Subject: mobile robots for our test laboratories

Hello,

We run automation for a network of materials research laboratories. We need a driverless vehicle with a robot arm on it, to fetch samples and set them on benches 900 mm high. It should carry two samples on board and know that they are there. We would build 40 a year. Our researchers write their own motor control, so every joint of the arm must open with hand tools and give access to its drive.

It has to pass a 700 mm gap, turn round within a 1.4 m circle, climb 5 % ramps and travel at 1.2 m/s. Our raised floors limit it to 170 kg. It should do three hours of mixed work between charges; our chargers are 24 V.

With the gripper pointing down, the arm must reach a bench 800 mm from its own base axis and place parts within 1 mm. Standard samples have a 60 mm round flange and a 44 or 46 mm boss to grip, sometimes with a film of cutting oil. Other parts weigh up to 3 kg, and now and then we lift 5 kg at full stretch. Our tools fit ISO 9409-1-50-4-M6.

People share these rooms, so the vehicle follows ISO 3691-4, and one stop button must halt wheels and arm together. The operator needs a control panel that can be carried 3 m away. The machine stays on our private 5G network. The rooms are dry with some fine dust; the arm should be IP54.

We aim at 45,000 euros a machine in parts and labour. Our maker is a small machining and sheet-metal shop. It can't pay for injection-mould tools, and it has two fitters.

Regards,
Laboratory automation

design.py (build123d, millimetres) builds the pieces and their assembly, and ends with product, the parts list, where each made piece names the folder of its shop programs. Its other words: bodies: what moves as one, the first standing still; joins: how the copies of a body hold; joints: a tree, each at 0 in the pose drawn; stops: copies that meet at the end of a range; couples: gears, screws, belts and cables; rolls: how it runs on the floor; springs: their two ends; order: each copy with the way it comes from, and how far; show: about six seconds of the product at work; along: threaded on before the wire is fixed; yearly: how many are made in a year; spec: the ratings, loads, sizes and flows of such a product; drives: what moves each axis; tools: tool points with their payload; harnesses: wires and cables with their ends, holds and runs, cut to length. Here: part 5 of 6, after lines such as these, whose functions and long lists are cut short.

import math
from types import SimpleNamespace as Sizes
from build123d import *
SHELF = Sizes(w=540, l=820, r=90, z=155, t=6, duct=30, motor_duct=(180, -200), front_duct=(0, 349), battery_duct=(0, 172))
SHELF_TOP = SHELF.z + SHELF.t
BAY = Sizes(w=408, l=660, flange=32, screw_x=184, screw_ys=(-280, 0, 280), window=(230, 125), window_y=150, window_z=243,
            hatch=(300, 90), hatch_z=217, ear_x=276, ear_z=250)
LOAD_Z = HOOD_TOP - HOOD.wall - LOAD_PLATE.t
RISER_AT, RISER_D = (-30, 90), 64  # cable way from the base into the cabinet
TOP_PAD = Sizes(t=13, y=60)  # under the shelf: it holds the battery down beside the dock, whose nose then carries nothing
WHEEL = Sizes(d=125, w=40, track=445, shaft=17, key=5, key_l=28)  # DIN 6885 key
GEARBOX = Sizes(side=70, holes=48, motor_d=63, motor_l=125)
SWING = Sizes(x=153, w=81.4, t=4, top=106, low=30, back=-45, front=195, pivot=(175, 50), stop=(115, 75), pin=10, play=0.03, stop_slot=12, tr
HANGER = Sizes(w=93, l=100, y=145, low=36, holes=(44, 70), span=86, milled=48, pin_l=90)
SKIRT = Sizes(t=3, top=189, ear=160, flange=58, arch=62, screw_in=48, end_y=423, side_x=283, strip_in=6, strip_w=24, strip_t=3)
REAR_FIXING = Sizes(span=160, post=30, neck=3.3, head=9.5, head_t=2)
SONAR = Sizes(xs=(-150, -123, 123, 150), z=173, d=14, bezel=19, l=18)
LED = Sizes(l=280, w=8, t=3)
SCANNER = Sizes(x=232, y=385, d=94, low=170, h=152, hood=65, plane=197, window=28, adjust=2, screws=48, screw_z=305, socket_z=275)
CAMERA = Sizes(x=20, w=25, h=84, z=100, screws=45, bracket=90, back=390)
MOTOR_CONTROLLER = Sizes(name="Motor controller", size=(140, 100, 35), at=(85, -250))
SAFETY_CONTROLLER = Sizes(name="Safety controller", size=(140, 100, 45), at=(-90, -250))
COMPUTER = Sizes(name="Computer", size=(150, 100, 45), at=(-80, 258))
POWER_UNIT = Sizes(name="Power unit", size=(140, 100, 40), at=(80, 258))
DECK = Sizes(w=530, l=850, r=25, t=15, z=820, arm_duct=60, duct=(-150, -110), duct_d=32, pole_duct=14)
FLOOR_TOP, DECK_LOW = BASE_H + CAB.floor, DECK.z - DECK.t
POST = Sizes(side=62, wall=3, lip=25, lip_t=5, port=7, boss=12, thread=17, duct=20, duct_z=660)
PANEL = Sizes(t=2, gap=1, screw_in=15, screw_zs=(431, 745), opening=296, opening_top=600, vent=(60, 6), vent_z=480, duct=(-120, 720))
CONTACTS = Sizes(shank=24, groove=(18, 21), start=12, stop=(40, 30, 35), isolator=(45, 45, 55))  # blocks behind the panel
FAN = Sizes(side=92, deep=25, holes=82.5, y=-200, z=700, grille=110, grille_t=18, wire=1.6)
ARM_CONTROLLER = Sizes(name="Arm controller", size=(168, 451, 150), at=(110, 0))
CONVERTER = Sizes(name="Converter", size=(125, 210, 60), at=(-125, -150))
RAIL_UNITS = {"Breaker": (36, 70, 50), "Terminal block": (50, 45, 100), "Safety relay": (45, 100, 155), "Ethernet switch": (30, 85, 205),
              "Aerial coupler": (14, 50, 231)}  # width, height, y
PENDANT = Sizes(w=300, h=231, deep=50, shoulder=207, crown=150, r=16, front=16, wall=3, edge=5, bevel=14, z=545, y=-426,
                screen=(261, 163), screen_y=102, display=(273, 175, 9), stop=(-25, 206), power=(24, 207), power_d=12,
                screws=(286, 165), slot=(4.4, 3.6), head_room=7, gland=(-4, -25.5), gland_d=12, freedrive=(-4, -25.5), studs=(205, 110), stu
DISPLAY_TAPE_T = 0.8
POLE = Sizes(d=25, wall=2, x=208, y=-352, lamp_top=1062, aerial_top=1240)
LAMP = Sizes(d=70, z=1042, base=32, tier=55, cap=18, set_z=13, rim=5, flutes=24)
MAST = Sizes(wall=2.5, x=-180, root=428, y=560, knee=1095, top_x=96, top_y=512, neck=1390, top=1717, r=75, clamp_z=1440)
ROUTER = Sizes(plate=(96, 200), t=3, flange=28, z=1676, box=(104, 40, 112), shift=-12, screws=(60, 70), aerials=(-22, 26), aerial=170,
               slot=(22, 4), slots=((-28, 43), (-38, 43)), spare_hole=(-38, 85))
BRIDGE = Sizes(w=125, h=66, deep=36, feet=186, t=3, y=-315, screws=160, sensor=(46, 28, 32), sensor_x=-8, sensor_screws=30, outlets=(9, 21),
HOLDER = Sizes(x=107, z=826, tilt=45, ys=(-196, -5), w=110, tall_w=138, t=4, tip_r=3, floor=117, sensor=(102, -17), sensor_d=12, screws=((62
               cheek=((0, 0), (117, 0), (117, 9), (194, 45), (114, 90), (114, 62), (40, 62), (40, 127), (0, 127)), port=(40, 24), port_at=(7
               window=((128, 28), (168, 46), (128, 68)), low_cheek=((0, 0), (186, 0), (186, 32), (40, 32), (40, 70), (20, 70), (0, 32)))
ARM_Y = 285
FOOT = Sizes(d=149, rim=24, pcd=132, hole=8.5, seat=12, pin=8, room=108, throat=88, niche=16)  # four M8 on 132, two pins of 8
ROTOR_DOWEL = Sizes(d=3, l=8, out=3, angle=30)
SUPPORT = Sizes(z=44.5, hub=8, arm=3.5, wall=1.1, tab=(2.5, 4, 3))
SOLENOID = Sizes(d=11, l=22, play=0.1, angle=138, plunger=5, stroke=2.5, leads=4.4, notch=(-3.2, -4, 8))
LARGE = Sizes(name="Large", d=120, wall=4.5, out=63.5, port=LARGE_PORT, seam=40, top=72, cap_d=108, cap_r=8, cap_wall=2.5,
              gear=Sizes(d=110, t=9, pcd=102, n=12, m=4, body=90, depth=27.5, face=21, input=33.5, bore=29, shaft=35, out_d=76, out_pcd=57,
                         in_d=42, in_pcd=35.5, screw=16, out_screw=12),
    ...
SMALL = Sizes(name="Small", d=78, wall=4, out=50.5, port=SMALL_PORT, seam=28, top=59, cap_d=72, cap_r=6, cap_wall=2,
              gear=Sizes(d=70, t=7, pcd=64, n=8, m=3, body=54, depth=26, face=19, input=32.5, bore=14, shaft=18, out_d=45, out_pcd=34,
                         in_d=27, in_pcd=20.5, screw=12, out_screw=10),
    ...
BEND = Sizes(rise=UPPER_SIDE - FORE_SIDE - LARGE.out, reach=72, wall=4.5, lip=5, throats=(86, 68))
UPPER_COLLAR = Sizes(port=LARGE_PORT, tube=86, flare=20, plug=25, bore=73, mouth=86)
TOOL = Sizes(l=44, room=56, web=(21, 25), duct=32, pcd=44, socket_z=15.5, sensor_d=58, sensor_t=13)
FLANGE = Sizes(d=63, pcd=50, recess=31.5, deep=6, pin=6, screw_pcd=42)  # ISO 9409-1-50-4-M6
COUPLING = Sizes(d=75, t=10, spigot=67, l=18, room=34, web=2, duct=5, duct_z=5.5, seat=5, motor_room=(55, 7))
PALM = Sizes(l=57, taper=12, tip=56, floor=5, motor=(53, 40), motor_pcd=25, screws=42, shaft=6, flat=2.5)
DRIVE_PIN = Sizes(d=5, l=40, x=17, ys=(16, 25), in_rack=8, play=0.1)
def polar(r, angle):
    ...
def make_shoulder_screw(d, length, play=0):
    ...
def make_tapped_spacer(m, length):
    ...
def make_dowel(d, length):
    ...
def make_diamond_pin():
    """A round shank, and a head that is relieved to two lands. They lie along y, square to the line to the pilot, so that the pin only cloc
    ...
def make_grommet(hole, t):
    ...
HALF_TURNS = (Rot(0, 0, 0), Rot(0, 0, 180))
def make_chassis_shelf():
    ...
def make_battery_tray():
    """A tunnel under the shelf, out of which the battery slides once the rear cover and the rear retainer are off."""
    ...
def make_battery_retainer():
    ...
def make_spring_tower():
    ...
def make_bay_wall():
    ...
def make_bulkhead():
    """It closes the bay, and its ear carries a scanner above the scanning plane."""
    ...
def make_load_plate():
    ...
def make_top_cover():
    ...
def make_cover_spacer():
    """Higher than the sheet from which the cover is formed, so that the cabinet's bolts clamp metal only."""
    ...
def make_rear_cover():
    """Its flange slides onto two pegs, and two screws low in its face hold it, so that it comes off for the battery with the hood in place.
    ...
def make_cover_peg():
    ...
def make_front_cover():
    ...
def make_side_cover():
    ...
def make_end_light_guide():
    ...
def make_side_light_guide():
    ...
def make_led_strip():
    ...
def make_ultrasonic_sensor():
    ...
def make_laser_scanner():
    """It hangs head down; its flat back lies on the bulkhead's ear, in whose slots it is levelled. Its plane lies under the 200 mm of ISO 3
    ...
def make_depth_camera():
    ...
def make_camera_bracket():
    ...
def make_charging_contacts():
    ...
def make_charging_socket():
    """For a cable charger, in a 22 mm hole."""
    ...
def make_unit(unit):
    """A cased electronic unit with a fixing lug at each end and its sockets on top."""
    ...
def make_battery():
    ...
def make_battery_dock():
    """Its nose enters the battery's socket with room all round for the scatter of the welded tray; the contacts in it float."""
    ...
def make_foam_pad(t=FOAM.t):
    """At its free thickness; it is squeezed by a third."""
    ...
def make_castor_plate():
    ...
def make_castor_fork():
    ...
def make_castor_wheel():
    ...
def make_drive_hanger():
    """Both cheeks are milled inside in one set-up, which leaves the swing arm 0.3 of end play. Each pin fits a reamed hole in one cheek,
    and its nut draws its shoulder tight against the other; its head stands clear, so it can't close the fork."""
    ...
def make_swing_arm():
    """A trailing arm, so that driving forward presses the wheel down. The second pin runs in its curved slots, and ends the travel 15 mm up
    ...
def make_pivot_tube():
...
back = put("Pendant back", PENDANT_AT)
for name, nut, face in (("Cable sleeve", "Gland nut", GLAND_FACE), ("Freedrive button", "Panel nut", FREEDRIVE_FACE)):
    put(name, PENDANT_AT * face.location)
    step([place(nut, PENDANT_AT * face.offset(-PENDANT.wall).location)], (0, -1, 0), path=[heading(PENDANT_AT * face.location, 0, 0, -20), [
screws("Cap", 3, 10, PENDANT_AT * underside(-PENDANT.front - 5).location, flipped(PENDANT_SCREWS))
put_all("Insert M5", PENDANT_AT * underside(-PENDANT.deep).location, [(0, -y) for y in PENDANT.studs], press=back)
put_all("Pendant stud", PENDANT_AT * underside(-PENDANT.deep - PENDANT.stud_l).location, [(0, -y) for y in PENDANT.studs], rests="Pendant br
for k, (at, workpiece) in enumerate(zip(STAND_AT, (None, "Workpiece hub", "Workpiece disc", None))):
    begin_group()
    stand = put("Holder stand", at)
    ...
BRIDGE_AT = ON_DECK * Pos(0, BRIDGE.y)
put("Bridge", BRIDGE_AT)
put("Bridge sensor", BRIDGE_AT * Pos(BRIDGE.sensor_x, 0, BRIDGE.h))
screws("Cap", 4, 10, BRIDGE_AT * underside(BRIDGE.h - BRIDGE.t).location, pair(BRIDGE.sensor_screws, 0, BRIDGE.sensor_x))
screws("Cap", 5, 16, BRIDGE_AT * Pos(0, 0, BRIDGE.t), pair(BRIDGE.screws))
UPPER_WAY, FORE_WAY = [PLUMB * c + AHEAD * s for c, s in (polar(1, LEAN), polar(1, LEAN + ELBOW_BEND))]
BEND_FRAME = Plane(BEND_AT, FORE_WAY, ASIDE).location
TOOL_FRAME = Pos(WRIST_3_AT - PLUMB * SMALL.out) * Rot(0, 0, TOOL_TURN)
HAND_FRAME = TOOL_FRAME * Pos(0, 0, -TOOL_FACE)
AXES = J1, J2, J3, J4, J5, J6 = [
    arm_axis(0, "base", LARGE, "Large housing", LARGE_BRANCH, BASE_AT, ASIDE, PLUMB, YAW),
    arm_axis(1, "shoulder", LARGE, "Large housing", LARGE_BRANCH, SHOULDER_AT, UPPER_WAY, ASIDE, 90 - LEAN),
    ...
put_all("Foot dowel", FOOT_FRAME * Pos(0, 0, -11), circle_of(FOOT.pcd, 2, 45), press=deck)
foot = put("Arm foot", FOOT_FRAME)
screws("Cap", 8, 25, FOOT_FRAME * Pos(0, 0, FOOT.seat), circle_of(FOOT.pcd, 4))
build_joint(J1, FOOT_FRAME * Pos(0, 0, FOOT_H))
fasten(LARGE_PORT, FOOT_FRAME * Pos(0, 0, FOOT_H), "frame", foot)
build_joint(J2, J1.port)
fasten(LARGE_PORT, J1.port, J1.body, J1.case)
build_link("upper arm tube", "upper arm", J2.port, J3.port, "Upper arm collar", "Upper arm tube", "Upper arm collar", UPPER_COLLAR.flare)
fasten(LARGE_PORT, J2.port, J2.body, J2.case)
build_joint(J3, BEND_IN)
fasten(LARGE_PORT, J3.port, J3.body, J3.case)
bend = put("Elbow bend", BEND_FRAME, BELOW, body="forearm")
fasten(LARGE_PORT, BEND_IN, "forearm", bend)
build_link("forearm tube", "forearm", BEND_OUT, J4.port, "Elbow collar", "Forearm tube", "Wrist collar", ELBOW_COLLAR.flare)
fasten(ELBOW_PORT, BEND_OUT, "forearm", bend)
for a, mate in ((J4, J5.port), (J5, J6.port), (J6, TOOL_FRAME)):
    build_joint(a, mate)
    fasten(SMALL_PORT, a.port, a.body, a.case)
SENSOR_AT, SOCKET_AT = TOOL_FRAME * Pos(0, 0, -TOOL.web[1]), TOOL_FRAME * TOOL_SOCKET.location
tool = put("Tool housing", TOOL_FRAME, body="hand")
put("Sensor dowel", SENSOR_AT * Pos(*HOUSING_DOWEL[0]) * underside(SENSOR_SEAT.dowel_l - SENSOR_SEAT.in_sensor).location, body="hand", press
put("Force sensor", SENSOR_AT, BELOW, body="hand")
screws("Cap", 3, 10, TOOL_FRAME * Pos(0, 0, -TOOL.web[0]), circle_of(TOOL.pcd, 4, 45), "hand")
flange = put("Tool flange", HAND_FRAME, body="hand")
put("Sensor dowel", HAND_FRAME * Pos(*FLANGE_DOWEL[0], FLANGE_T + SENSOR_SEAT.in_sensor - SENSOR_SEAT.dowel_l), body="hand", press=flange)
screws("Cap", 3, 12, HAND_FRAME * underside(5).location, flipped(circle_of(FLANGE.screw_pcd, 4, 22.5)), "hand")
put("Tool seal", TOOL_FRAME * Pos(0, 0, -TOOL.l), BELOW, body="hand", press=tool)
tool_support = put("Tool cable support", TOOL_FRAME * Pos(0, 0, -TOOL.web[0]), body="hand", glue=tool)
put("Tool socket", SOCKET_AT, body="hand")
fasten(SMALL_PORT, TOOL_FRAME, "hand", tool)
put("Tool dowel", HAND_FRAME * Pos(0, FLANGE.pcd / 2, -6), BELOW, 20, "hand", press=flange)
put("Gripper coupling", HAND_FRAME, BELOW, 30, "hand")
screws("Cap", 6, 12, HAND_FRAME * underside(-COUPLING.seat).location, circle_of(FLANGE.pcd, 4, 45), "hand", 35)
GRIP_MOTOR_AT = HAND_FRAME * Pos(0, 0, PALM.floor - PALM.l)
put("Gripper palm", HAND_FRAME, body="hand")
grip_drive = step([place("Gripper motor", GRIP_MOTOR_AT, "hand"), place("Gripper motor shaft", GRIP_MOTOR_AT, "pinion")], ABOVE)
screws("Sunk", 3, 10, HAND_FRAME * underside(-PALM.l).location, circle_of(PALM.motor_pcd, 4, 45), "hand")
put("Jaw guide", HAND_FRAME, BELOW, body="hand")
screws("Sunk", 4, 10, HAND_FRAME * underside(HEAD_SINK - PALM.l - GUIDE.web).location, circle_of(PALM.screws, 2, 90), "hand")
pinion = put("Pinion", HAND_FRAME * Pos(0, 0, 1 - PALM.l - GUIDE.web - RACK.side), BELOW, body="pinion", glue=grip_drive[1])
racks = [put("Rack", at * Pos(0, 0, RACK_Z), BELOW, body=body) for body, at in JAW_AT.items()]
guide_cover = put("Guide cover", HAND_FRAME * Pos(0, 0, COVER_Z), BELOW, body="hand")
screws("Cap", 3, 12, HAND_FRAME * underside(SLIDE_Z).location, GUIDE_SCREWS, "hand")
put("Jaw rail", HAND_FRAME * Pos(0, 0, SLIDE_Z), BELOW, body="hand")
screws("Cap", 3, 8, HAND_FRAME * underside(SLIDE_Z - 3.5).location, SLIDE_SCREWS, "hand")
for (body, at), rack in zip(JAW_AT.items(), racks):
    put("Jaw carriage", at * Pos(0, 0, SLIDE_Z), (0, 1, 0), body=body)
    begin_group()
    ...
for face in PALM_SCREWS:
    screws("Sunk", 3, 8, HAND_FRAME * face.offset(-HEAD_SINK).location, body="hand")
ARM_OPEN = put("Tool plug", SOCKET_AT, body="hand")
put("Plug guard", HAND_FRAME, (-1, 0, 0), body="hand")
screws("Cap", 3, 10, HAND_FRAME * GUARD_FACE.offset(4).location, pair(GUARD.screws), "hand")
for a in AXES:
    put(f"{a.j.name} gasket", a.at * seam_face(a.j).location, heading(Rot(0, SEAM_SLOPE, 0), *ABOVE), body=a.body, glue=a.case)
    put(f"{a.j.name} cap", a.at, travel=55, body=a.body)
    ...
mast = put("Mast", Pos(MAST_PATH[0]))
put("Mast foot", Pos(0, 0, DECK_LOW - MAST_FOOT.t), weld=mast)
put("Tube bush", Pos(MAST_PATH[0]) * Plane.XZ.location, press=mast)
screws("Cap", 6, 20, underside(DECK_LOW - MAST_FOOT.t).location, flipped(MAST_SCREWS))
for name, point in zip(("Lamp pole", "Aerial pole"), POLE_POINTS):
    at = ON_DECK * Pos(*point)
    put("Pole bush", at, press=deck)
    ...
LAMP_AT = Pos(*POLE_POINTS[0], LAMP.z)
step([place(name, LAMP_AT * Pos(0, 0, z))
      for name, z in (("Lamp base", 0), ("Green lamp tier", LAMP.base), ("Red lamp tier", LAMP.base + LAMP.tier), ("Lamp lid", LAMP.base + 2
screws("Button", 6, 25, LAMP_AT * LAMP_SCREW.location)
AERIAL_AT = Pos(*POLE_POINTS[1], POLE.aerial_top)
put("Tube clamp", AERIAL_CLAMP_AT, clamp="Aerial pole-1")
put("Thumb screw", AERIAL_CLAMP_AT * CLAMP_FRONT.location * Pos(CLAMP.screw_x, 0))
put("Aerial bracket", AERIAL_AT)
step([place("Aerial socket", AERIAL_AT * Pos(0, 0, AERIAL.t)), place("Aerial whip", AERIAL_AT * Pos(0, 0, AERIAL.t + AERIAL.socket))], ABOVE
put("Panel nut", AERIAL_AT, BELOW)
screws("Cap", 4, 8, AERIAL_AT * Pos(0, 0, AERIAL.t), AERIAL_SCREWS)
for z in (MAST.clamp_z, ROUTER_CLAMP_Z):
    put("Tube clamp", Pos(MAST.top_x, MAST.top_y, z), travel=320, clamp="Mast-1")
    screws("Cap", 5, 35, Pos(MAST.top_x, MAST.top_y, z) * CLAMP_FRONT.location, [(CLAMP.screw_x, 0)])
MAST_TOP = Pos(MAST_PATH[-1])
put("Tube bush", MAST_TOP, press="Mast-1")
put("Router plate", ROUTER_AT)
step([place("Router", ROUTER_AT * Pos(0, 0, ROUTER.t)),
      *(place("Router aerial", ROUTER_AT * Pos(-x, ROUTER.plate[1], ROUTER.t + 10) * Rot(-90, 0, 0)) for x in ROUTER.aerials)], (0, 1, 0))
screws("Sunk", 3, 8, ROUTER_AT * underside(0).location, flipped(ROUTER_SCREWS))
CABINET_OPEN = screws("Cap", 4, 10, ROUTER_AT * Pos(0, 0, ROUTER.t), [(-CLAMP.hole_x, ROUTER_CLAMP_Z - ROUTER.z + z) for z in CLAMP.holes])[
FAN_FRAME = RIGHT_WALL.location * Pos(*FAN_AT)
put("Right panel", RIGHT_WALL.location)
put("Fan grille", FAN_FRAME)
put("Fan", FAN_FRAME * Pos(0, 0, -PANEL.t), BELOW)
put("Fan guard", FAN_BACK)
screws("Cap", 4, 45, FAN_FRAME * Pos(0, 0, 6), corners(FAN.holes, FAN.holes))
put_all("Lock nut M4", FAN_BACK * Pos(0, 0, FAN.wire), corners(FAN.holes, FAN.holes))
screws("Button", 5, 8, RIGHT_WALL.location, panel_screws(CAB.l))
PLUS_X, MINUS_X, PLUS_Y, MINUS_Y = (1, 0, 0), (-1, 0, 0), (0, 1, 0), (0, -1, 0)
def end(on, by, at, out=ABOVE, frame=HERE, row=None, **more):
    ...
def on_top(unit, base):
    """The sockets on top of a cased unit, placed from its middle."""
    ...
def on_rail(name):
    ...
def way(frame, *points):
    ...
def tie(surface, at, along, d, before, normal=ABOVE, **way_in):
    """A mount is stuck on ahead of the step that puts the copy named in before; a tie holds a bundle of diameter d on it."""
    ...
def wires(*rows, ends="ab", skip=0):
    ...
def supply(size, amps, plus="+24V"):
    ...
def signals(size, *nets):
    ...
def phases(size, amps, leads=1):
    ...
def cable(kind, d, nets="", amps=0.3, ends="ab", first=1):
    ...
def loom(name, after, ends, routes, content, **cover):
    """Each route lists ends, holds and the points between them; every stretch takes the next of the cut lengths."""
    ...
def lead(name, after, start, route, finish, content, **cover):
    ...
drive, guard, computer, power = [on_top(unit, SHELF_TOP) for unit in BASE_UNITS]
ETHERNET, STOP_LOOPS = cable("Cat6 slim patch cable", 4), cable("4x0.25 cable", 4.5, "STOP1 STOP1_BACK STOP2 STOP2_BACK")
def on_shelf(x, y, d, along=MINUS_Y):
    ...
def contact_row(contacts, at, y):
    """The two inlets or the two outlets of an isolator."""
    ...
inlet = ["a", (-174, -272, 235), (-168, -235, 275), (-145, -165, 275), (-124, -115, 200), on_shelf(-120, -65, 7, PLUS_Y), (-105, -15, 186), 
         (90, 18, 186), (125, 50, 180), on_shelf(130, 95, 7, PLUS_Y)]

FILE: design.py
lead("Charge control", BASE_OPEN, power("Micro-Fit 2x3", -28, 12), [(42, 270, 240), (17, 271, 252), (-8, 272, 243)], computer("Micro-Fit 2x3", 60, 12),
     cable("6x0.25 twisted pair cable", 5, "PACK_CAN_H PACK_CAN_L CHARGE CHARGE_BACK DOCKED DOCKED_BACK", 0.1))
lead("Drive supply", BASE_OPEN, power("XT90", 50, -30), [(130, 205, 258), (118, 160, 235), on_shelf(100, 70, 8), on_shelf(100, -60, 8), (118, -150, 220), (132, -197, 253)],
     drive("XT90", 50, 30), wires(*supply("6 mm2", 24)))
lead("Computer supply", BASE_OPEN, power("Micro-Fit 2x1", -55, 0), [(15, 258, 240), (-12, 258, 242)], computer("Micro-Fit 2x1", 58, 0), wires(*supply("0.75 mm2", 2)))
lead("Base button", BASE_OPEN, end(base_button, "solder", (0, 0, -16), BELOW, BUTTON_AT, pitch=2), [(100, 372, 178), (102, 340, 205), (105, 308, 226)], power("JST XH 3", 25, 32),
     wires(*signals("AWG24", "ON", "LAMP", "GND")), cover="sleeve")
lead("Contactors", BASE_OPEN, power("Micro-Fit 2x3", 15, -30), [(94, 205, 248), (82, 160, 228), on_shelf(70, 70, 5), on_shelf(70, -60, 5), (68, -150, 215), (45, -190, 255), (0, -210, 255), (-30, -215, 240)],
     guard("Micro-Fit 2x3", 55, 35), cable("6x0.25 cable", 5, "+24V GND K1 K2 K1_BACK K2_BACK", 1.8))
lead("Drive control", BASE_OPEN, guard("Micro-Fit 2x3", 55, 0), [(-25, -250, 245), (0, -250, 255), (25, -250, 240)], drive("Micro-Fit 2x3", -52, 0),
     cable("6x0.25 twisted pair cable", 5, "CAN_H CAN_L STO1 STO2 +24V GND"))
lead("Wheel counts", BASE_OPEN, guard("Micro-Fit 2x4", 52, 16), [(-27, -234, 245), (0, -234, 256), (27, -234, 241)], drive("Micro-Fit 2x4", -48, 16),
     cable("8x0.08 screened twisted pair cable", 4.5, "LEFT_A+ LEFT_A- LEFT_B+ LEFT_B- RIGHT_A+ RIGHT_A- RIGHT_B+ RIGHT_B-", 0.1))
lead("Base network", BASE_OPEN, computer("RJ45", -20, -32), [(-101, 205, 262), (-88, 160, 225), on_shelf(-70, 70, 4), on_shelf(-70, -60, 4), (-74, -150, 225), (-78, -195, 262)], guard("RJ45", 12, 33), ETHERNET)
for k, side in enumerate((1, -1)):
    lead(f"Camera {k + 1}", BASE_OPEN, end(f"Depth camera-{k + 1}", "USB-C", (side * (CAMERA.x + CAMERA.w / 2), CAMERA.back + 12, 80), (side, 0, 0), row=ABOVE),
         [(side * 80, 385, 80), (side * 60, 356, 85), (side * 12 - 5, 354, 105), (-4 - 2 * k, 355 - 9 * k, 158), (-12 - 12 * k, 348, 205), (-25 - 25 * k, 326, 238), (-30 - 30 * k, 298, 250)],
         computer("USB-C", 50 - 30 * k, 22), cable("USB cable", 3.5, amps=0.4))
WHEEL_WIRES = {"wires": phases("AWG16 silicone", 12)["wires"] + wires(*signals("AWG24 silicone", "BRAKE", "BRAKE_BACK"), ends="ac", skip=3)["wires"]}
WHEEL_WAYS = (Sizes(name="Left", side=-1, across=[(-155, -184, 195), on_shelf(-90, -175, 7, PLUS_X), on_shelf(-20, -175, 7, PLUS_X)],
                    to_motor=[(30, -182, 200), (48, -198, 238)], motor=(-25, 25), to_brake=[(55, -178, 185), (82, -192, 228)], brake=(5, 30),
                    to_monitor=[(-182, -208, 225), (-155, -224, 258), (-127, -238, 245)], monitor=(-30, 8)),
              Sizes(name="Right", side=1, across=[(176, -222, 192), on_shelf(170, -275, 7)], to_motor=[(170, -310, 190), (160, -300, 245), (135, -272, 255)], motor=(40, -10),
                    to_brake=[(166, -308, 184), (152, -308, 226), (132, -290, 236)], brake=(40, -32),
                    to_monitor=[(172, -196, 205), (140, -170, 205), on_shelf(60, -160, 4, MINUS_X), (10, -168, 205), (-22, -200, 272), (-56, -252, 282), (-72, -270, 245)], monitor=(15, -20)))
for k, w in enumerate(WHEEL_WAYS, 1):
    side, (x, y) = w.side, SHELF.motor_duct
    trunk = ["a", (side * 152, -205, 76), (side * 165, -214, 120), (side * (x - 4), y, 160), *w.across]
    leads, encoder = [end(f"Wheel motor-{k}", "lead", (side * (GEARBOX_X - GEARBOX.side / 2 + shift), -GEARBOX.side / 2 - GEARBOX.motor_l, WHEEL.d / 2), MINUS_Y, pitch=2) for shift in (0, 18)]
    loom(f"{w.name} wheel", BASE_OPEN, {"a": leads, "b": drive("MR60", *w.motor), "c": drive("Micro-Fit 2x1", *w.brake)},
         [[trunk[-1], *w.to_motor, "b"], [trunk[-1], *w.to_brake, "c"], trunk], WHEEL_WIRES, cover="braid")
    lead(f"{w.name} encoder", BASE_OPEN, encoder, [(side * 172, -195, 64), (side * 172, -218, 88), (side * 177, -216, 122), (side * (x + 6), y - 2, 160), *w.to_monitor], guard("Micro-Fit 2x3", *w.monitor),
         cable("6x0.08 screened twisted pair flex cable", 4, "+5V GND SIN+ SIN- COS+ COS-", 0.1))
SCANNER_CABLE = cable("8x0.14 twisted pair cable", 5.5, "+24V GND OSSD1 OSSD2 TX+ TX- RX+ RX-")
for k, (turn, route, socket) in enumerate(zip(HALF_TURNS, ([(225, -250, 278), (150, -240, 295), (0, -275, 305), (-35, -282, 285)],
                                                           [(-225, 250, 275), (-155, 200, 245), on_shelf(-100, 70, 5.5), on_shelf(-100, -60, 5.5), (-102, -145, 240), (-105, -190, 290)]), ((48, -32), (-15, 30))), 1):
    lead(f"Scanner {k}", BASE_OPEN, end(f"Laser scanner-{k}", "M12 8", (SCANNER.x + 8, -BAY.l / 2, SCANNER.socket_z), PLUS_Y, turn), route, guard("M12 8", *socket), SCANNER_CABLE)
STRIP_WIRES, STRIP_Z = signals("AWG26", "+24V", "RED", "GREEN", "BLUE"), SKIRT.top + 1


def strip_end(k, side):
    return end(f"LED strip-{k}", "lead", (side * LED.l / 2, 0, LED.t - 1), (side, 0, 0), LED_AT[k - 1], pitch=1.5)


def under_flange(x, d):
    return {"by": "tape", "on": "Rear cover-1", "at": [x, -394, SKIRT.top - SKIRT.t - d / 2 - 0.2], "along": list(PLUS_X)}


def cover_plug(out, mate):
    """The rear cover's five leads end in one plug, which comes out with the cover and is parted in the open."""
    return {"by": "Micro-Fit 2x6", "at": [0, -352, SHELF_TOP + 6], "out": list(out), "row": list(PLUS_Y), "mates": mate}


COVER_WIRES = [(f"s{k}.{pin}", *row) for k in (1, 2, 3, 4) for pin, row in enumerate(signals("AWG24", f"ECHO{k}", f"ECHO{k}_BACK"), 1)]
COVER_WIRES += [(f"strip.{pin}", *row) for pin, row in enumerate(STRIP_WIRES, 1)]
sonars = {f"s{k}": end(f"Ultrasonic sensor-{k}", "lead", (x, SONAR.z, -SONAR.l), BELOW, SONAR_FACE, pitch=1.5) for k, x in enumerate(SONAR.xs, 1)}
left_tape, middle_tape, right_tape = under_flange(-88, 5), under_flange(5, 5), under_flange(88, 4)
loom("Rear cover", COVER_FITTED, {**sonars, "strip": strip_end(4, -1), "plug": cover_plug(PLUS_X, "Rear cover feed.a")},
     [*([name, (x, -390, 173), (0.87 * x, -380, 176), left_tape if x < 0 else right_tape] for name, x in zip(sonars, SONAR.xs)),
      ["strip", (-158, -378, STRIP_Z + 1), (-152, -358, 186), (-132, -362, 179), (-112, -386, 181), left_tape], [left_tape, middle_tape],
      [right_tape, (50, -402, 176), (-10, -408, 174), (-20, -399, 178), middle_tape], [middle_tape, (40, -390, 176), (54, -372, 169), (42, -354, 167), "plug"]],
     {"wires": [[net, start, f"plug.{pin}", size, amps] for pin, (start, net, size, amps) in enumerate(COVER_WIRES, 1)]}, cover="twisted")
lead("Rear cover feed", BASE_OPEN, cover_plug(MINUS_X, "Rear cover.plug"), [on_shelf(-95, -350, 6, MINUS_X), (-128, -343, 180), (-130, -322, 212), (-116, -300, 238)],
     guard("Micro-Fit 2x6", -20, -40), wires(*[row[1:] for row in COVER_WIRES]), cover="twisted")
STRIP_WAYS = ((1, [(-158, 378, STRIP_Z), (-132, 332, 198), (-148, 315, 190), (-180, 300, 172), on_shelf(-189, 240, 3), on_shelf(-189, 90, 3), on_shelf(-189, -60, 3), (-160, -160, 215), (-142, -198, 232)], (-48, 38)),
              (-1, [(240, -165, STRIP_Z), (203, -185, 200), on_shelf(189, -245, 3), (182, -302, 168), on_shelf(140, -314, 3, MINUS_X), (85, -321, 172), on_shelf(30, -314, 3, MINUS_X), (-5, -295, 210), (-45, -258, 232)], (25, -5)),
              (1, [(-240, -165, STRIP_Z), (-200, -200, 200), (-165, -240, 228)], (-55, 0)))
for k, (side, route, socket) in enumerate(STRIP_WAYS, 1):
    lead(f"Light strip {k}", BASE_OPEN, strip_end(k, side), route, guard("JST XH 4", *socket), wires(*STRIP_WIRES), cover="sleeve")

# ---------------------------------------------------------------- cabinet
breaker, terminals, relay, switch, coupler = map(on_rail, RAIL_UNITS)
controller, converter = on_top(ARM_CONTROLLER, FLOOR_TOP), on_top(CONVERTER, FLOOR_TOP)
HEAVY, CLAMPED = wires(*supply("6 mm2", 28)), {"pitch": 12, "row": PLUS_Y}


def under_deck(x, y, d, along):
    return tie(deck, (x, y, DECK_LOW), along, d, CABINET_OPEN, BELOW)


lead("Cabinet supply", BASE_OPEN, power("XT90", 5, 10), [(75, 255, 275), (10, 190, 295), (-22, 115, 305), (-28, 90, 355), (-35, 75, 440), (-65, 55, 482)],
     breaker("ferrule", 32, 0, after=RAIL_FITTED, **CLAMPED), HEAVY)
lead("Base stop", BASE_OPEN, guard("Micro-Fit 2x2", 35, 35), [(-55, -200, 262), (-46, -150, 225), on_shelf(-40, -60, 4.5, PLUS_Y), (-38, 45, 250), (-42, 78, 355), (-40, 115, 470), (-65, 140, 512)],
     relay("pluggable 3.81 4", 33, -10, after=RAIL_FITTED), STOP_LOOPS)
lead("Interlock", BASE_OPEN, guard("Micro-Fit 2x4", 0, 5), [(-82, -236, 270), (-35, -170, 275), on_shelf(-10, -50, 5.5, PLUS_Y), (-12, 45, 250), (-16, 80, 355), (-12, 84, 490), (8, 88, 562), (40, 90, 560)],
     controller("pluggable 3.81 7", -62, 90, after=RAIL_FITTED), cable("7x0.25 cable", 5.5, "SAFEGUARD1 SAFEGUARD2 STANDING1 STANDING2 STOWED1 STOWED2 GND"))
COAX = cable("coax", 3, amps=0.1)
lead("Aerial pigtail", BASE_OPEN, computer("SMA", 40, -32), [(-38, 210, 255), (-28, 150, 285), (-20, 106, 350), (-20, 130, 440), (-42, 215, 485), (-85, 233, 475)], coupler("SMA", 30, 0, after=RAIL_FITTED), COAX)
lead("Computer network", BASE_OPEN, computer("RJ45", 10, -32), [(-65, 205, 268), (-48, 130, 295), (-42, 102, 355), (-48, 150, 460), (-70, 198, 508)], switch("RJ45", 34, 0, after=RAIL_FITTED), ETHERNET)
lead("Converter supply", RAIL_FITTED, terminals("ferrule", -12, 0, **CLAMPED), [(-140, 85, 462), (-132, 20, 478), (-125, -50, 465)], converter("ferrule", 0, 80, pitch=12), wires(*supply("6 mm2", 26)))
lead("Arm supply", RAIL_FITTED, converter("ferrule", 40, -40, **CLAMPED), [(-70, -185, 500), (-10, -170, 560), (35, -160, 555)], controller("XT60", -62, -160), wires(*supply("2.5 mm2", 12, "+48V")))
lead("Relay supply", RAIL_FITTED, terminals("ferrule", 10, 14, pitch=5), [(-120, 116, 470), (-120, 128, 500)], relay("pluggable 3.81 2", 10, -10), wires(*supply("0.75 mm2", 0.2)))
lead("Switch supply", RAIL_FITTED, terminals("ferrule", 34, 14, pitch=5), [(-85, 120, 445), (-72, 160, 455), (-100, 186, 490), (-150, 200, 495)], switch("pluggable 3.81 2", -36, 0), wires(*supply("0.75 mm2", 1)))
lead("Arm stop", RAIL_FITTED, relay("pluggable 3.81 6", 28, 11), [(-85, 166, 530), (-20, 150, 565), (35, 132, 555)], controller("pluggable 3.81 6", -62, 130),
     cable("6x0.25 cable", 5, "STOP1 STOP1_BACK STOP2 STOP2_BACK PENDANT1 PENDANT2"))
lead("Arm network", RAIL_FITTED, switch("RJ45", 12, 0), [(-100, 205, 540), (-20, 192, 580), (35, 178, 568)], controller("RJ45", -62, 175), ETHERNET)
lead("Isolator feed", CABINET_OPEN, breaker("ferrule", -32, 0, **CLAMPED), [(-160, 70, 560), (-122, 195, 715), (-142, 258, 768)], contact_row(isolator, ISOLATOR_AT, 11), HEAVY, cover="ties")
lead("Isolator return", CABINET_OPEN, contact_row(isolator, ISOLATOR_AT, -11), [(-150, 260, 740), (-150, 200, 675), (-165, 115, 540)], terminals("ferrule", -35, 0, **CLAMPED), HEAVY, cover="ties")
lead("Stop button", CABINET_OPEN, end(stop_contacts, "ferrule", (0, 0, -CONTACTS.start - CONTACTS.stop[2]), BELOW, STOP_AT, pitch=8), [(-180, 258, 600), (-160, 200, 550)], relay("pluggable 3.81 4", -30, 11), STOP_LOOPS)
lead("Reset button", CABINET_OPEN, end("Reset button-1", "solder", (0, 0, -16), BELOW, RESET_AT, pitch=2), [(-210, 255, 675), (-185, 170, 560)], relay("pluggable 3.81 4", -30, -10),
     wires(*signals("AWG24", "RESET", "RESET_BACK", "LAMP", "GND")), cover="sleeve")
lead("Fan", CABINET_OPEN, terminals("ferrule", 30, -12, pitch=5), [(-95, 80, 560), (-50, -60, 760), under_deck(40, -120, 3, PLUS_X), (130, -120, 740), (170, -130, 670), (180, -158, 700)],
     end("Fan-1", "spade 2.8", (FAN.holes / 2, FAN.holes / 2 - 12, -FAN.deep), BELOW, FAN_FRAME, row=PLUS_Y, pitch=7), wires(*supply("AWG22", 0.1)), cover="twisted")

# ---------------------------------------------------------------- pendant
DISPLAY_BOX_Z = -PENDANT.wall - DISPLAY_TAPE_T - PENDANT.display[2] - 10
COIL = Sizes(xs=(-30, 125), y=-294, r=40, turns=7, pitch=7.5)  # the spare length of the 4.5 m cable lies behind the sill, and is drawn out through the opening
sleeve = {"by": "Cable sleeve-1", "at": spot(PENDANT_AT * GLAND_FACE.location, 0, 0, 12), "along": list(BELOW), "after": "@pendant back"}
lap = [(x + u, COIL.y + v) for x, angles in zip(COIL.xs, (range(270, 89, -45), range(90, -91, -45))) for u, v in (polar(COIL.r, angle) for angle in angles)]
coil = [(x, y, FLOOR_TOP + COIL.pitch * (COIL.turns + 0.5 - k / len(lap))) for k, (x, y) in enumerate((lap * COIL.turns)[:-7])]
lead("Pendant", PENDANT_OPEN, end("Touch display-1", "Micro-Fit 2x6", (PENDANT.gland[0], PENDANT.screen_y - 30, PENDANT.gland[1]), MINUS_Y, PENDANT_AT, fitted_in_place=True),
     [sleeve, (0, -408, 440), (25, -420, 378), (75, -423, 358), (120, -412, 385), (131, -385, 435), (115, -345, 445), (60, -332, 428), *coil,
      {**tie("Cabinet floor-1", (40, COIL.y, FLOOR_TOP), PLUS_X, 7, deck), "after": "@pendant"}, (115, COIL.y, 400), (140, -285, 560), (150, -245, 625), (150, -203, 600)],
     controller("M12 12", 40, -195, after="@pendant"),
     cable("12x0.14 twisted pair cable", 7, "+24V GND STOP1 STOP1_BACK STOP2 STOP2_BACK LINK+ LINK- ON ON_BACK FREEDRIVE FREEDRIVE_BACK", 0.5))
lead("Freedrive button", PENDANT_OPEN, end("Touch display-1", "JST PH 2", (PENDANT.freedrive[0], PENDANT.screen_y + 40, DISPLAY_BOX_Z), PLUS_Y, PENDANT_AT), way(PENDANT_AT, (-18, 170, -30), (0, 195, -34)),
     end("Freedrive button-1", "solder", (0, 0, -16), BELOW, PENDANT_AT * FREEDRIVE_FACE.location, pitch=2), wires(*signals("AWG26", "FREEDRIVE", "FREEDRIVE_BACK")))
lead("Pendant stop", PENDANT_OPEN, end("Pendant stop body-1", "solder", (PENDANT.stop[0], PENDANT.stop[1] - 11, -15.5), MINUS_Y, PENDANT_AT, pitch=2), [],
     end("Touch display-1", "JST PH 4", (PENDANT.stop[0] - 15, PENDANT.screen_y + 40, DISPLAY_BOX_Z), PLUS_Y, PENDANT_AT), wires(*signals("AWG26", "STOP1", "STOP1_BACK", "STOP2", "STOP2_BACK")))
lead("Power button", PENDANT_OPEN, end(pendant_button, "solder", (*PENDANT.power, -16), BELOW, PENDANT_AT, pitch=2), way(PENDANT_AT, (PENDANT.power[0], 195, -30)),
     end("Touch display-1", "JST PH 3", (PENDANT.power[0], PENDANT.screen_y + 40, DISPLAY_BOX_Z), PLUS_Y, PENDANT_AT), wires(*signals("AWG26", "ON", "LAMP", "GND")))

# ---------------------------------------------------------------- poles and deck
lead("Lamp", CABINET_OPEN, end("Lamp base-1", "lead", (0, 0, POLE.lamp_top - LAMP.z), BELOW, LAMP_AT),
     [(-POLE.x, POLE.y, 810), (-207, -345, 700), (-204, -303, POST.duct_z), (-185, -255, 700), (-150, -245, 780), under_deck(-80, -240, 4, PLUS_X), (20, -225, 740), (60, -205, 600)],
     controller("pluggable 3.81 3", -50, -205, fitted_in_place=True), cable("3x0.25 cable", 4, "RED GREEN GND"))
lead("Aerial", CABINET_OPEN, end("Aerial socket-1", "lead", (0, 0, -6), BELOW, AERIAL_AT),
     [(POLE.x, POLE.y, 810), (207, -345, 700), (204, -303, POST.duct_z), (170, -255, 700), (20, -170, 780), under_deck(0, -60, 3, PLUS_Y), under_deck(0, 140, 3, PLUS_Y), (-40, 225, 720), (-115, 238, 540)],
     coupler("SMA", 0, 0), COAX)

lead("Router", CABINET_OPEN, end("Router-1", "RJ45", (MAST.top_x - 30, MAST.top_y + 41, ROUTER.z + ROUTER.plate[1] - ROUTER.box[2]), BELOW),
     [*way(MAST_TOP, (-34, 41, -12), (-62, 38, -30), (-78, 20, -15), (-62, 7, 14), (-27, 1, 30), (0, 0, -8)),
      *[xyz(Vector(a) + (Vector(b) - Vector(a)) * part) for a, b in zip(MAST_PATH[:1:-1], MAST_PATH[-2:0:-1]) for part in (0.1, 0.3, 0.5, 0.7, 0.9)][:-1],
      *[xyz((MAST.x, MAST.y - MAST.r + u, MAST_LOW + MAST.r - v)) for u, v in (polar(MAST.r, angle) for angle in range(0, 91, 15))],
      MAST_PATH[0], (-176, 408, 775), (-164, 410, 750), (-137, 420, 728), (PANEL.duct[0], 392, PANEL.duct[1]),
      (-120, 350, 745), under_deck(-110, 280, 4, MINUS_Y), (-112, 225, 750), (-138, 215, 560)],
     switch("RJ45", -12, 0, fitted_in_place=True), ETHERNET)

DECK_LANE = -285


def on_deck(x, y, d, along=MINUS_X):
    return tie(deck, (x, y, DECK.z), along, d, "@holder 1")


right, left, corner, below = on_deck(170, DECK_LANE, 6), on_deck(-100, DECK_LANE, 8.5), on_deck(DECK.duct[0] - 62, DECK.duct[1], 10.5, PLUS_X), under_deck(-40, -165, 10.5, PLUS_X)
sensors = {f"s{k}": end(f"Proximity sensor-{k}", "lead", (*HOLDER.sensor, -24), BELOW, at * HOLDER_TILT) for k, at in enumerate(STAND_AT, 1)}
sensors |= {f"s{k}": end("Bridge sensor-1", "lead", (BRIDGE.sensor_x - BRIDGE.sensor[0] / 2 - BRIDGE.gland, 0, BRIDGE.h + z), MINUS_X, BRIDGE_AT) for k, z in enumerate(BRIDGE.outlets, 5)}
loom("Deck sensors", CABINET_OPEN, {**sensors, "io": controller("ferrule", 0, -160, pitch=3.81)},
     [["s1", (218, -250, 850), (210, -280, 832), right], ["s2", (228, -60, 845), (238, -150, 824), (228, -265, 824), right], [right, left],
      ["s5", (-62, -311, 893), (-74, -298, 850), left], ["s6", (-66, -311, 902), (-80, -300, 852), left],
      [left, (-180, -275, 826), (-232, -250, 828), on_deck(-243, -200, 8.5, PLUS_Y), (-248, -135, 828), corner],
      ["s3", (-228, -160, 856), (-262, -148, 848), (-258, -118, 836), corner], ["s4", (-228, 18, 845), on_deck(-243, -40, 3.5, MINUS_Y), (-246, -92, 828), corner],
      [corner, (-180, -110, 840), (-158, -110, 836), (*DECK.duct, DECK_LOW), (-140, -125, 765), (-100, -160, 775), below, (60, -163, 740), (108, -160, 600), "io"]],
     {"cables": [cable("3x0.14 cable", 3.5, f"+24V GND INPUT{k + 1}", 0.1, (name, "io"), 3 * k + 1)["cables"][0] for k, name in enumerate(sensors)]}, cover="ties")

# ---------------------------------------------------------------- arm: the bus twists in each joint's tube
JOINT_WAYS = {
    "Large": Sizes(arch={"J1": [(-28, 0, 65), (-10, 0, 65)], "J5": [(-24, -19, 60), (-7, -6, 64)]}, tube_end=-70, to_wall=[(35, -18, 64), (45, -8, 63)], branch=[(53, -2, 24), (56, 0, 8), (66, 0, 0)],
                   winding=38, motor=[(44, 3, 25), (44, 5, 40), (42, 3, 58), (40.5, 5.5, 64), (39, 11, 66.5), (38, 16.5, 64)], brake=[(-41, 29, 25), (-43, 29, 32), (-43, 29, 46), (-38, 25, 54)]),
    "Small": Sizes(arch={"J1": [(-15, 0, 54), (-5, 0, 54.5)]}, tube_end=-55, to_wall=[(22.5, -12, 53.5), (28.5, -6, 53.5)], branch=[(34, -1, 18), (36, 0, 6), (44, 0, 0)],
                   winding=22.5, motor=[(29, 2, 23), (30.5, 3.5, 30), (30, 3.5, 40), (28, 6, 50), (23, 11, 54)], brake=[(-26.8, 17.5, 25), (-27, 17.8, 31), (-27, 18.5, 45), (-26.5, 18, 51), (-23.5, 15.5, 53)])}


def socket(a, ref):
    """Its housing goes on after the crimped wires are threaded; that is done joint by joint, and listed once at the end"""
    return {"board": a.board, "ref": ref, "fitted_in_place": True, "keyed": "length and label"}


def tied(a, x, y):
    return {"tie": a.support, "at": spot(a.at, x, y, SUPPORT.z + a.j.support_h + SUPPORT.tab[2] / 2), "along": heading(a.at, *ABOVE), "after": ARM_OPEN}


def down_axis(a, ref="J1"):
    """A tie on the cable support keeps the twist off the plug, and the wires off the mouth of the tube."""
    ways = JOINT_WAYS[a.j.name]
    return [*way(a.at, *ways.arch[ref]), tied(a, 0, 0), *way(a.at, (0, 0, ways.tube_end))]


def out_branch(a):
    """A second tie keeps the bus off the spinning brake star, and the twist off its plug."""
    ways = JOINT_WAYS[a.j.name]
    return [*way(a.at, *ways.to_wall), tied(a, *a.j.anchor), *way(a.at, *ways.branch)]


def taped(k, a):
    """On the inside of the upper arm's collar."""
    return {"by": "tape", "on": f"Upper arm collar-{k}", "at": spot(a.port, 3 - UPPER_COLLAR.bore / 2, 0, UPPER_COLLAR.flare + 15), "along": xyz(UPPER_WAY)}


def coiled(a, r, turns, start, stop):
    """The loose wires lie in a helix in the tube, which takes up part of the twist by winding and unwinding."""
    return way(a.at, *[(*polar(r, 90 * k), start + (stop - start) * k / (4 * turns)) for k in range(4 * turns + 1)])


def bus(size, amps, rail="+48V", data="AWG26"):
    """A and B are a twisted pair, ended with 120 ohms in the arm controller and in the force sensor; the boards' receivers need no bias."""
    plus, minus = supply(size, amps / 2, rail)
    return wires(plus, plus, minus, minus, *signals(f"{data} PTFE torsion twisted", "A", "B"))


HEAVY_BUS, WRIST_BUS = bus("AWG20 PTFE torsion", 12, data="AWG22"), bus("AWG24 PTFE torsion", 4)  # JST VH contacts crimp AWG22 to AWG16
for a in AXES:
    ways, m, title = JOINT_WAYS[a.j.name], a.j.motor, a.name.capitalize()
    windings = phases("AWG16 PTFE", 9.2) if a.j is LARGE else phases("AWG24 PTFE", 1.4, leads=2)
    lead(f"{title} motor", a.posts[-1], end(a.stator, "lead", (ways.winding, 0, m.z + m.stack + m.turns), (0.6, 0, 0.8), a.at, row=PLUS_Y, pitch=1.8), way(a.at, *ways.motor), socket(a, "J3"),
         windings, dressed=True)
    lead(f"{title} brake", a.posts[-1], end(a.coil, "lead", (0, SOLENOID.leads, 0), ABOVE, a.brake_at, pitch=1), way(a.at, *ways.brake), socket(a, "J4"),
         wires(*signals("AWG26 PTFE", "+48V", "BRAKE")), dressed=True)
lead("Bus to base", ARM_OPEN, socket(J1, "J1"), [*down_axis(J1), (0, ARM_Y, 810), (20, ARM_Y - 20, 770), under_deck(100, 215, 5, MINUS_Y), (108, 165, 750), (110, 165, 600)], controller("Mini-Fit 2x3", 0, 170), HEAVY_BUS)
lead("Bus to shoulder", ARM_OPEN, socket(J1, "J2"), out_branch(J1) + coiled(J2, 7, 2, -52, 28) + down_axis(J2)[-2::-1], socket(J2, "J1"), HEAVY_BUS)
lead("Bus to elbow", "Upper arm collar-2", {**socket(J2, "J2"), "after": ARM_OPEN},
     [*out_branch(J2), taped(1, J2), taped(2, J3), *out_branch(J3)[::-1]], {**socket(J3, "J2"), "after": ARM_OPEN}, HEAVY_BUS, cover="ties")
lead("Bus to wrist 1", ARM_OPEN, socket(J3, "J5"), down_axis(J3, "J5") + way(BEND_FRAME, (15, 0, 15), (BEND.reach, 0, 0)) + out_branch(J4)[::-1], socket(J4, "J2"), bus("AWG22 PTFE torsion", 5, rail="+48V_WRIST>+48V"))
lead("Bus to wrist 2", ARM_OPEN, socket(J4, "J1"), down_axis(J4) + out_branch(J5)[::-1], socket(J5, "J2"), WRIST_BUS)
lead("Bus to wrist 3", ARM_OPEN, socket(J5, "J1"), down_axis(J5)[:-1] + out_branch(J6)[::-1], socket(J6, "J2"), WRIST_BUS)
TOOL_TIE = {"tie": tool_support, "at": spot(TOOL_FRAME, 0, 0, SMALL.support_h + SUPPORT.tab[2] / 2 - TOOL.web[0]), "along": list(ABOVE)}
lead("Bus to tool", tool_support, {**socket(J6, "J1"), "after": ARM_OPEN}, [*down_axis(J6), TOOL_TIE], end("Force sensor-1", "lead", (0, 0, 0), frame=SENSOR_AT, pitch=1.2), bus("AWG24 PTFE torsion", 0.6))
TOOL_WIRES = wires(*supply("AWG26 PTFE", 1), *signals("AWG26 PTFE", "A", "B"))
lead("Tool socket", "Tool socket-1", end("Tool socket-1", "lead", (0, 0, -10), BELOW, SOCKET_AT, row=PLUS_Y, pitch=1), way(SENSOR_AT, (-16, 0, 11)),
     end("Force sensor-1", "JST GH 4", (-9, 0, 0), frame=SENSOR_AT, row=PLUS_Y), TOOL_WIRES)
lead("Gripper", ARM_OPEN, end("Gripper motor-1", "lead", (0, 0, PALM.motor[1]), frame=GRIP_MOTOR_AT, row=PLUS_Y, pitch=1),
     way(HAND_FRAME, *[(-x, 0, -COUPLING.duct_z) for x in (14, 38)], (-49, 0, 3)), end("Tool socket-1", "M8 8", (-16, 0, 13), MINUS_X, SOCKET_AT, drawn=ARM_OPEN, fitted_in_place=True), TOOL_WIRES)


def copies(name, piece):
    return [at * piece for at in PLACES[name]]


if __name__ == "__main__":
    assembly = Compound(children=[
        *copies("Chassis shelf", make_chassis_shelf()),  # Chassis shelf
        *copies("Battery tray", make_battery_tray()),  # Battery tray
        *copies("Spring tower", make_spring_tower()),  # Spring tower
        *copies("Bay wall", make_bay_wall()),  # Bay wall
        *copies("Bulkhead", make_bulkhead()),  # Bulkhead
        *copies("Shelf grommet", make_grommet(SHELF.duct, SHELF.t)),  # Shelf grommet
        *copies("Castor plate", make_castor_plate()),  # Castor plate
        *copies("Castor fork", make_castor_fork()),  # Castor fork
        *copies("Castor wheel", make_castor_wheel()),  # Castor wheel
        *copies("Drive hanger", make_drive_hanger()),  # Drive hanger
        *copies("Spring seat", make_spring_seat()),  # Spring seat
        *copies("Swing arm", make_swing_arm()),  # Swing arm
        *copies("Pivot tube", make_pivot_tube()),  # Pivot tube
        *copies("Pivot bush", make_pivot_bush()),  # Pivot bush
        *copies("Wheel motor", make_wheel_motor()),  # Wheel motor
        *copies("Wheel shaft", make_wheel_shaft()),  # Wheel shaft
        *copies("Wheel key", make_wheel_key()),  # Wheel key
        *copies("Wheel hub", make_wheel_hub()),  # Wheel hub
        *copies("Wheel tread", make_wheel_tread()),  # Wheel tread
        *copies("Wheel washer", make_wheel_washer()),  # Wheel washer
        *copies("Traction spring", make_traction_spring()),  # Traction spring
        *copies("Swing pin", make_shoulder_screw(SWING.pin, HANGER.pin_l, SWING.play)),  # Swing pin
        *copies("Battery", make_battery()),  # Battery
        *copies("Battery dock", make_battery_dock()),  # Battery dock
        *copies("Battery retainer", make_battery_retainer()),  # Battery retainer
        *copies("Battery pad", make_foam_pad()),  # Battery pad
        *copies("Battery top pad", make_foam_pad(TOP_PAD.t)),  # Battery top pad
        *copies("Motor controller", make_unit(MOTOR_CONTROLLER)),  # Motor controller
        *copies("Safety controller", make_unit(SAFETY_CONTROLLER)),  # Safety controller
        *copies("Computer", make_unit(COMPUTER)),  # Computer
        *copies("Power unit", make_unit(POWER_UNIT)),  # Power unit
        *copies("Charging contacts", make_charging_contacts()),  # Charging contacts
        *copies("Charging socket", make_charging_socket()),  # Charging socket
        *copies("Camera bracket", make_camera_bracket()),  # Camera bracket
        *copies("Depth camera", make_depth_camera()),  # Depth camera
        *copies("Laser scanner", make_laser_scanner()),  # Laser scanner
        *copies("Rear cover", make_rear_cover()),  # Rear cover
        *copies("Cover peg", make_cover_peg()),  # Cover peg
        *copies("Cover post", make_tapped_spacer(4, REAR_FIXING.post)),  # Cover post
        *copies("End light guide", make_end_light_guide()),  # End light guide
        *copies("LED strip", make_led_strip()),  # LED strip
        *copies("Front cover", make_front_cover()),  # Front cover
        *copies("Side cover", make_side_cover()),  # Side cover
        *copies("Side light guide", make_side_light_guide()),  # Side light guide
        *copies("Power button", make_power_button()),  # Power button
        *copies("Panel nut", make_ring_nut(12)),  # Panel nut
        *copies("Ultrasonic sensor", make_ultrasonic_sensor()),  # Ultrasonic sensor
        *copies("Load plate", make_load_plate()),  # Load plate
        *copies("Top cover", make_top_cover()),  # Top cover
        *copies("Cover pad", make_foam_pad()),  # Cover pad
        *copies("Cover spacer", make_cover_spacer()),  # Cover spacer
        *copies("Cabinet floor", make_cabinet_floor()),  # Cabinet floor
        *copies("Corner post", make_corner_post()),  # Corner post
        *copies("Sill", make_sill()),  # Sill
        *copies("Riser grommet", make_grommet(RISER_D, FLOOR_TOP - LOAD_Z)),  # Riser grommet

        *copies("Post grommet", make_grommet(POST.duct, POST.wall)),  # Post grommet
        *copies("Arm controller", make_unit(ARM_CONTROLLER)),  # Arm controller
        *copies("Converter", make_unit(CONVERTER)),  # Converter
        *copies("Mounting rail", make_mounting_rail()),  # Mounting rail
        *copies("Breaker", make_rail_unit("Breaker")),  # Breaker
        *copies("Terminal block", make_rail_unit("Terminal block")),  # Terminal block
        *copies("Safety relay", make_rail_unit("Safety relay")),  # Safety relay
        *copies("Ethernet switch", make_rail_unit("Ethernet switch")),  # Ethernet switch
        *copies("Aerial coupler", make_rail_unit("Aerial coupler")),  # Aerial coupler
        *copies("Deck", make_deck()),  # Deck
        *copies("Deck grommet", make_grommet(DECK.duct_d, DECK.t)),  # Deck grommet
        *copies("Arm grommet", make_grommet(DECK.arm_duct, DECK.t)),  # Arm grommet
        *copies("Left panel", make_left_panel()),  # Left panel
        *copies("Switch pod", make_switch_pod()),  # Switch pod
        *copies("Stop body", make_switch_body(58)),  # Stop body
        *copies("Stop mushroom", make_stop_mushroom(40)),  # Stop mushroom
        *copies("Stop contacts", make_contact_block(*CONTACTS.stop)),  # Stop contacts
        *copies("Switch nut", make_ring_nut(22)),  # Switch nut
        *copies("Isolator body", make_switch_body(46)),  # Isolator body
        *copies("Isolator knob", make_isolator_knob()),  # Isolator knob
        *copies("Isolator contacts", make_contact_block(*CONTACTS.isolator)),  # Isolator contacts
        *copies("Reset button", make_power_button()),  # Reset button
        *copies("Far panel", make_far_panel()),  # Far panel
        *copies("Panel grommet", make_grommet(POST.duct, PANEL.t)),  # Panel grommet
        *copies("Pendant panel", make_pendant_panel()),  # Pendant panel
        *copies("Spacer sleeve", make_spacer_sleeve()),  # Spacer sleeve
        *copies("Pendant bracket", make_pendant_bracket()),  # Pendant bracket
        *copies("Pendant front", make_pendant_front()),  # Pendant front
        *copies("Display tape", make_display_tape()),  # Display tape
        *copies("Touch display", make_touch_display()),  # Touch display
        *copies("Pendant stop body", make_switch_body(40, 18)),  # Pendant stop body
        *copies("Pendant stop mushroom", make_stop_mushroom(32)),  # Pendant stop mushroom
        *copies("Pendant back", make_pendant_back()),  # Pendant back
        *copies("Cable sleeve", make_cable_sleeve()),  # Cable sleeve
        *copies("Gland nut", make_ring_nut(12)),  # Gland nut
        *copies("Freedrive button", make_power_button()),  # Freedrive button
        *copies("Pendant stud", make_shoulder_screw(PENDANT.stud, PENDANT.stud_l)),  # Pendant stud
        *copies("Holder stand", make_holder_stand()),  # Holder stand
        *copies("Holder", make_holder()),  # Holder
        *copies("Proximity sensor", make_proximity_sensor()),  # Proximity sensor
        *copies("Low holder", make_low_holder()),  # Low holder
        *copies("Nest", make_nest()),  # Nest
        *copies("Workpiece hub", make_workpiece_hub()),  # Workpiece hub
        *copies("Workpiece disc", make_workpiece_disc()),  # Workpiece disc
        *copies("Bridge", make_bridge()),  # Bridge
        *copies("Bridge sensor", make_bridge_sensor()),  # Bridge sensor
        *copies("Foot dowel", make_dowel(FOOT.pin, 20)),  # Foot dowel
        *copies("Arm foot", make_arm_foot()),  # Arm foot
        *copies("Large housing", make_large_housing()),  # Large housing
        *copies("Large stator", make_stator(LARGE)),  # Large stator
        *copies("Large reducer housing", make_reducer_housing(LARGE)),  # Large reducer housing
        *copies("Large reducer output", make_reducer_output(LARGE)),  # Large reducer output
        *copies("Large wave generator", make_wave_generator(LARGE)),  # Large wave generator
        *copies("Large joint seal", make_joint_seal(LARGE)),  # Large joint seal
        *copies("Large output flange", make_large_output_flange()),  # Large output flange
        *copies("Large cable tube", make_large_cable_tube()),  # Large cable tube
        *copies("Large rotor shaft", make_large_rotor_shaft()),  # Large rotor shaft
        *copies("Rotor dowel", make_dowel(ROTOR_DOWEL.d, ROTOR_DOWEL.l)),  # Rotor dowel
        *copies("Large magnet rotor", make_magnet_rotor(LARGE)),  # Large magnet rotor
        *copies("Large bearing inner ring", make_inner_ring(LARGE)),  # Large bearing inner ring
        *copies("Large bearing outer ring", make_outer_ring(LARGE)),  # Large bearing outer ring
        *copies("Large bearing plate", make_large_bearing_plate()),  # Large bearing plate
        *copies("Brake solenoid", make_brake_solenoid()),  # Brake solenoid
        *copies("Brake pin", make_brake_pin()),  # Brake pin
        *copies("Brake plunger", make_brake_plunger()),  # Brake plunger
        *copies("Brake yoke", make_brake_yoke()),  # Brake yoke
        *copies("Brake bush", make_brake_bush()),  # Brake bush
        *copies("Large bearing spacer", make_large_bearing_spacer()),  # Large bearing spacer
        *copies("Large wave spring", make_wave_spring(LARGE)),  # Large wave spring
        *copies("Large brake star", make_large_brake_star()),  # Large brake star
        *copies("Large brake lining", make_brake_lining(LARGE)),  # Large brake lining
        *copies("Large rotor cap", make_large_rotor_cap()),  # Large rotor cap
        *copies("Large motor encoder ring", make_motor_encoder_ring(LARGE)),  # Large motor encoder ring
        *copies("Large drive board", make_large_drive_board()),  # Large drive board
        *copies("Large clip bearing", make_clip_bearing(LARGE)),  # Large clip bearing
        *copies("Large output encoder ring", make_output_encoder_ring(LARGE)),  # Large output encoder ring
        *copies("Large cable support", make_large_cable_support()),  # Large cable support
        *copies("Large band", make_large_band()),  # Large band
        *copies("Upper arm tube", make_upper_arm_tube()),  # Upper arm tube
        *copies("Upper arm collar", make_upper_arm_collar()),  # Upper arm collar
        *copies("Elbow bend", make_elbow_bend()),  # Elbow bend
        *copies("Forearm tube", make_forearm_tube()),  # Forearm tube
        *copies("Elbow collar", make_elbow_collar()),  # Elbow collar
        *copies("Wrist collar", make_wrist_collar()),  # Wrist collar
        *copies("Elbow band", make_elbow_band()),  # Elbow band
        *copies("Small housing", make_small_housing()),  # Small housing
        *copies("Small stator", make_stator(SMALL)),  # Small stator
        *copies("Small reducer housing", make_reducer_housing(SMALL)),  # Small reducer housing
        *copies("Small reducer output", make_reducer_output(SMALL)),  # Small reducer output
        *copies("Small wave generator", make_wave_generator(SMALL)),  # Small wave generator
        *copies("Small joint seal", make_joint_seal(SMALL)),  # Small joint seal
        *copies("Small output flange", make_small_output_flange()),  # Small output flange
        *copies("Small cable tube", make_small_cable_tube()),  # Small cable tube
        *copies("Small rotor shaft", make_small_rotor_shaft()),  # Small rotor shaft
        *copies("Small magnet rotor", make_magnet_rotor(SMALL)),  # Small magnet rotor
        *copies("Small bearing inner ring", make_inner_ring(SMALL)),  # Small bearing inner ring
        *copies("Small bearing outer ring", make_outer_ring(SMALL)),  # Small bearing outer ring
        *copies("Small bearing plate", make_small_bearing_plate()),  # Small bearing plate
        *copies("Small bearing spacer", make_small_bearing_spacer()),  # Small bearing spacer
        *copies("Small wave spring", make_wave_spring(SMALL)),  # Small wave spring
        *copies("Small brake star", make_small_brake_star()),  # Small brake star
        *copies("Small brake lining", make_brake_lining(SMALL)),  # Small brake lining
        *copies("Small rotor cap", make_small_rotor_cap()),  # Small rotor cap
        *copies("Small motor encoder ring", make_motor_encoder_ring(SMALL)),  # Small motor encoder ring
        *copies("Small drive board", make_small_drive_board()),  # Small drive board
        *copies("Small clip bearing", make_clip_bearing(SMALL)),  # Small clip bearing
        *copies("Small output encoder ring", make_output_encoder_ring(SMALL)),  # Small output encoder ring
        *copies("Small cable support", make_small_cable_support()),  # Small cable support
        *copies("Small band", make_small_band()),  # Small band
        *copies("Long housing", make_long_housing()),  # Long housing
        *copies("Tool housing", make_tool_housing()),  # Tool housing
        *copies("Force sensor", make_force_sensor()),  # Force sensor
        *copies("Tool flange", make_tool_flange()),  # Tool flange
        *copies("Sensor dowel", make_diamond_pin()),  # Sensor dowel
        *copies("Tool seal", make_tool_seal()),  # Tool seal
        *copies("Tool cable support", make_tool_cable_support()),  # Tool cable support
        *copies("Tool socket", make_tool_socket()),  # Tool socket
        *copies("Tool dowel", make_dowel(FLANGE.pin, 12)),  # Tool dowel
        *copies("Gripper coupling", make_gripper_coupling()),  # Gripper coupling
        *copies("Gripper palm", make_gripper_palm()),  # Gripper palm
        *copies("Gripper motor", make_gripper_motor()),  # Gripper motor
        *copies("Gripper motor shaft", make_gripper_motor_shaft()),  # Gripper motor shaft
        *copies("Jaw guide", make_jaw_guide()),  # Jaw guide
        *copies("Pinion", make_pinion()),  # Pinion
        *copies("Rack", make_rack()),  # Rack
        *copies("Guide cover", make_guide_cover()),  # Guide cover
        *copies("Jaw rail", make_jaw_rail()),  # Jaw rail
        *copies("Jaw carriage", make_jaw_carriage()),  # Jaw carriage
        *copies("Jaw", make_jaw()),  # Jaw
        *copies("Drive pin", make_dowel(DRIVE_PIN.d, DRIVE_PIN.l)),  # Drive pin
        *copies("Finger", make_finger()),  # Finger
        *copies("Finger pad", make_finger_pad()),  # Finger pad
        *copies("Tool plug", make_tool_plug()),  # Tool plug
        *copies("Plug guard", make_plug_guard()),  # Plug guard
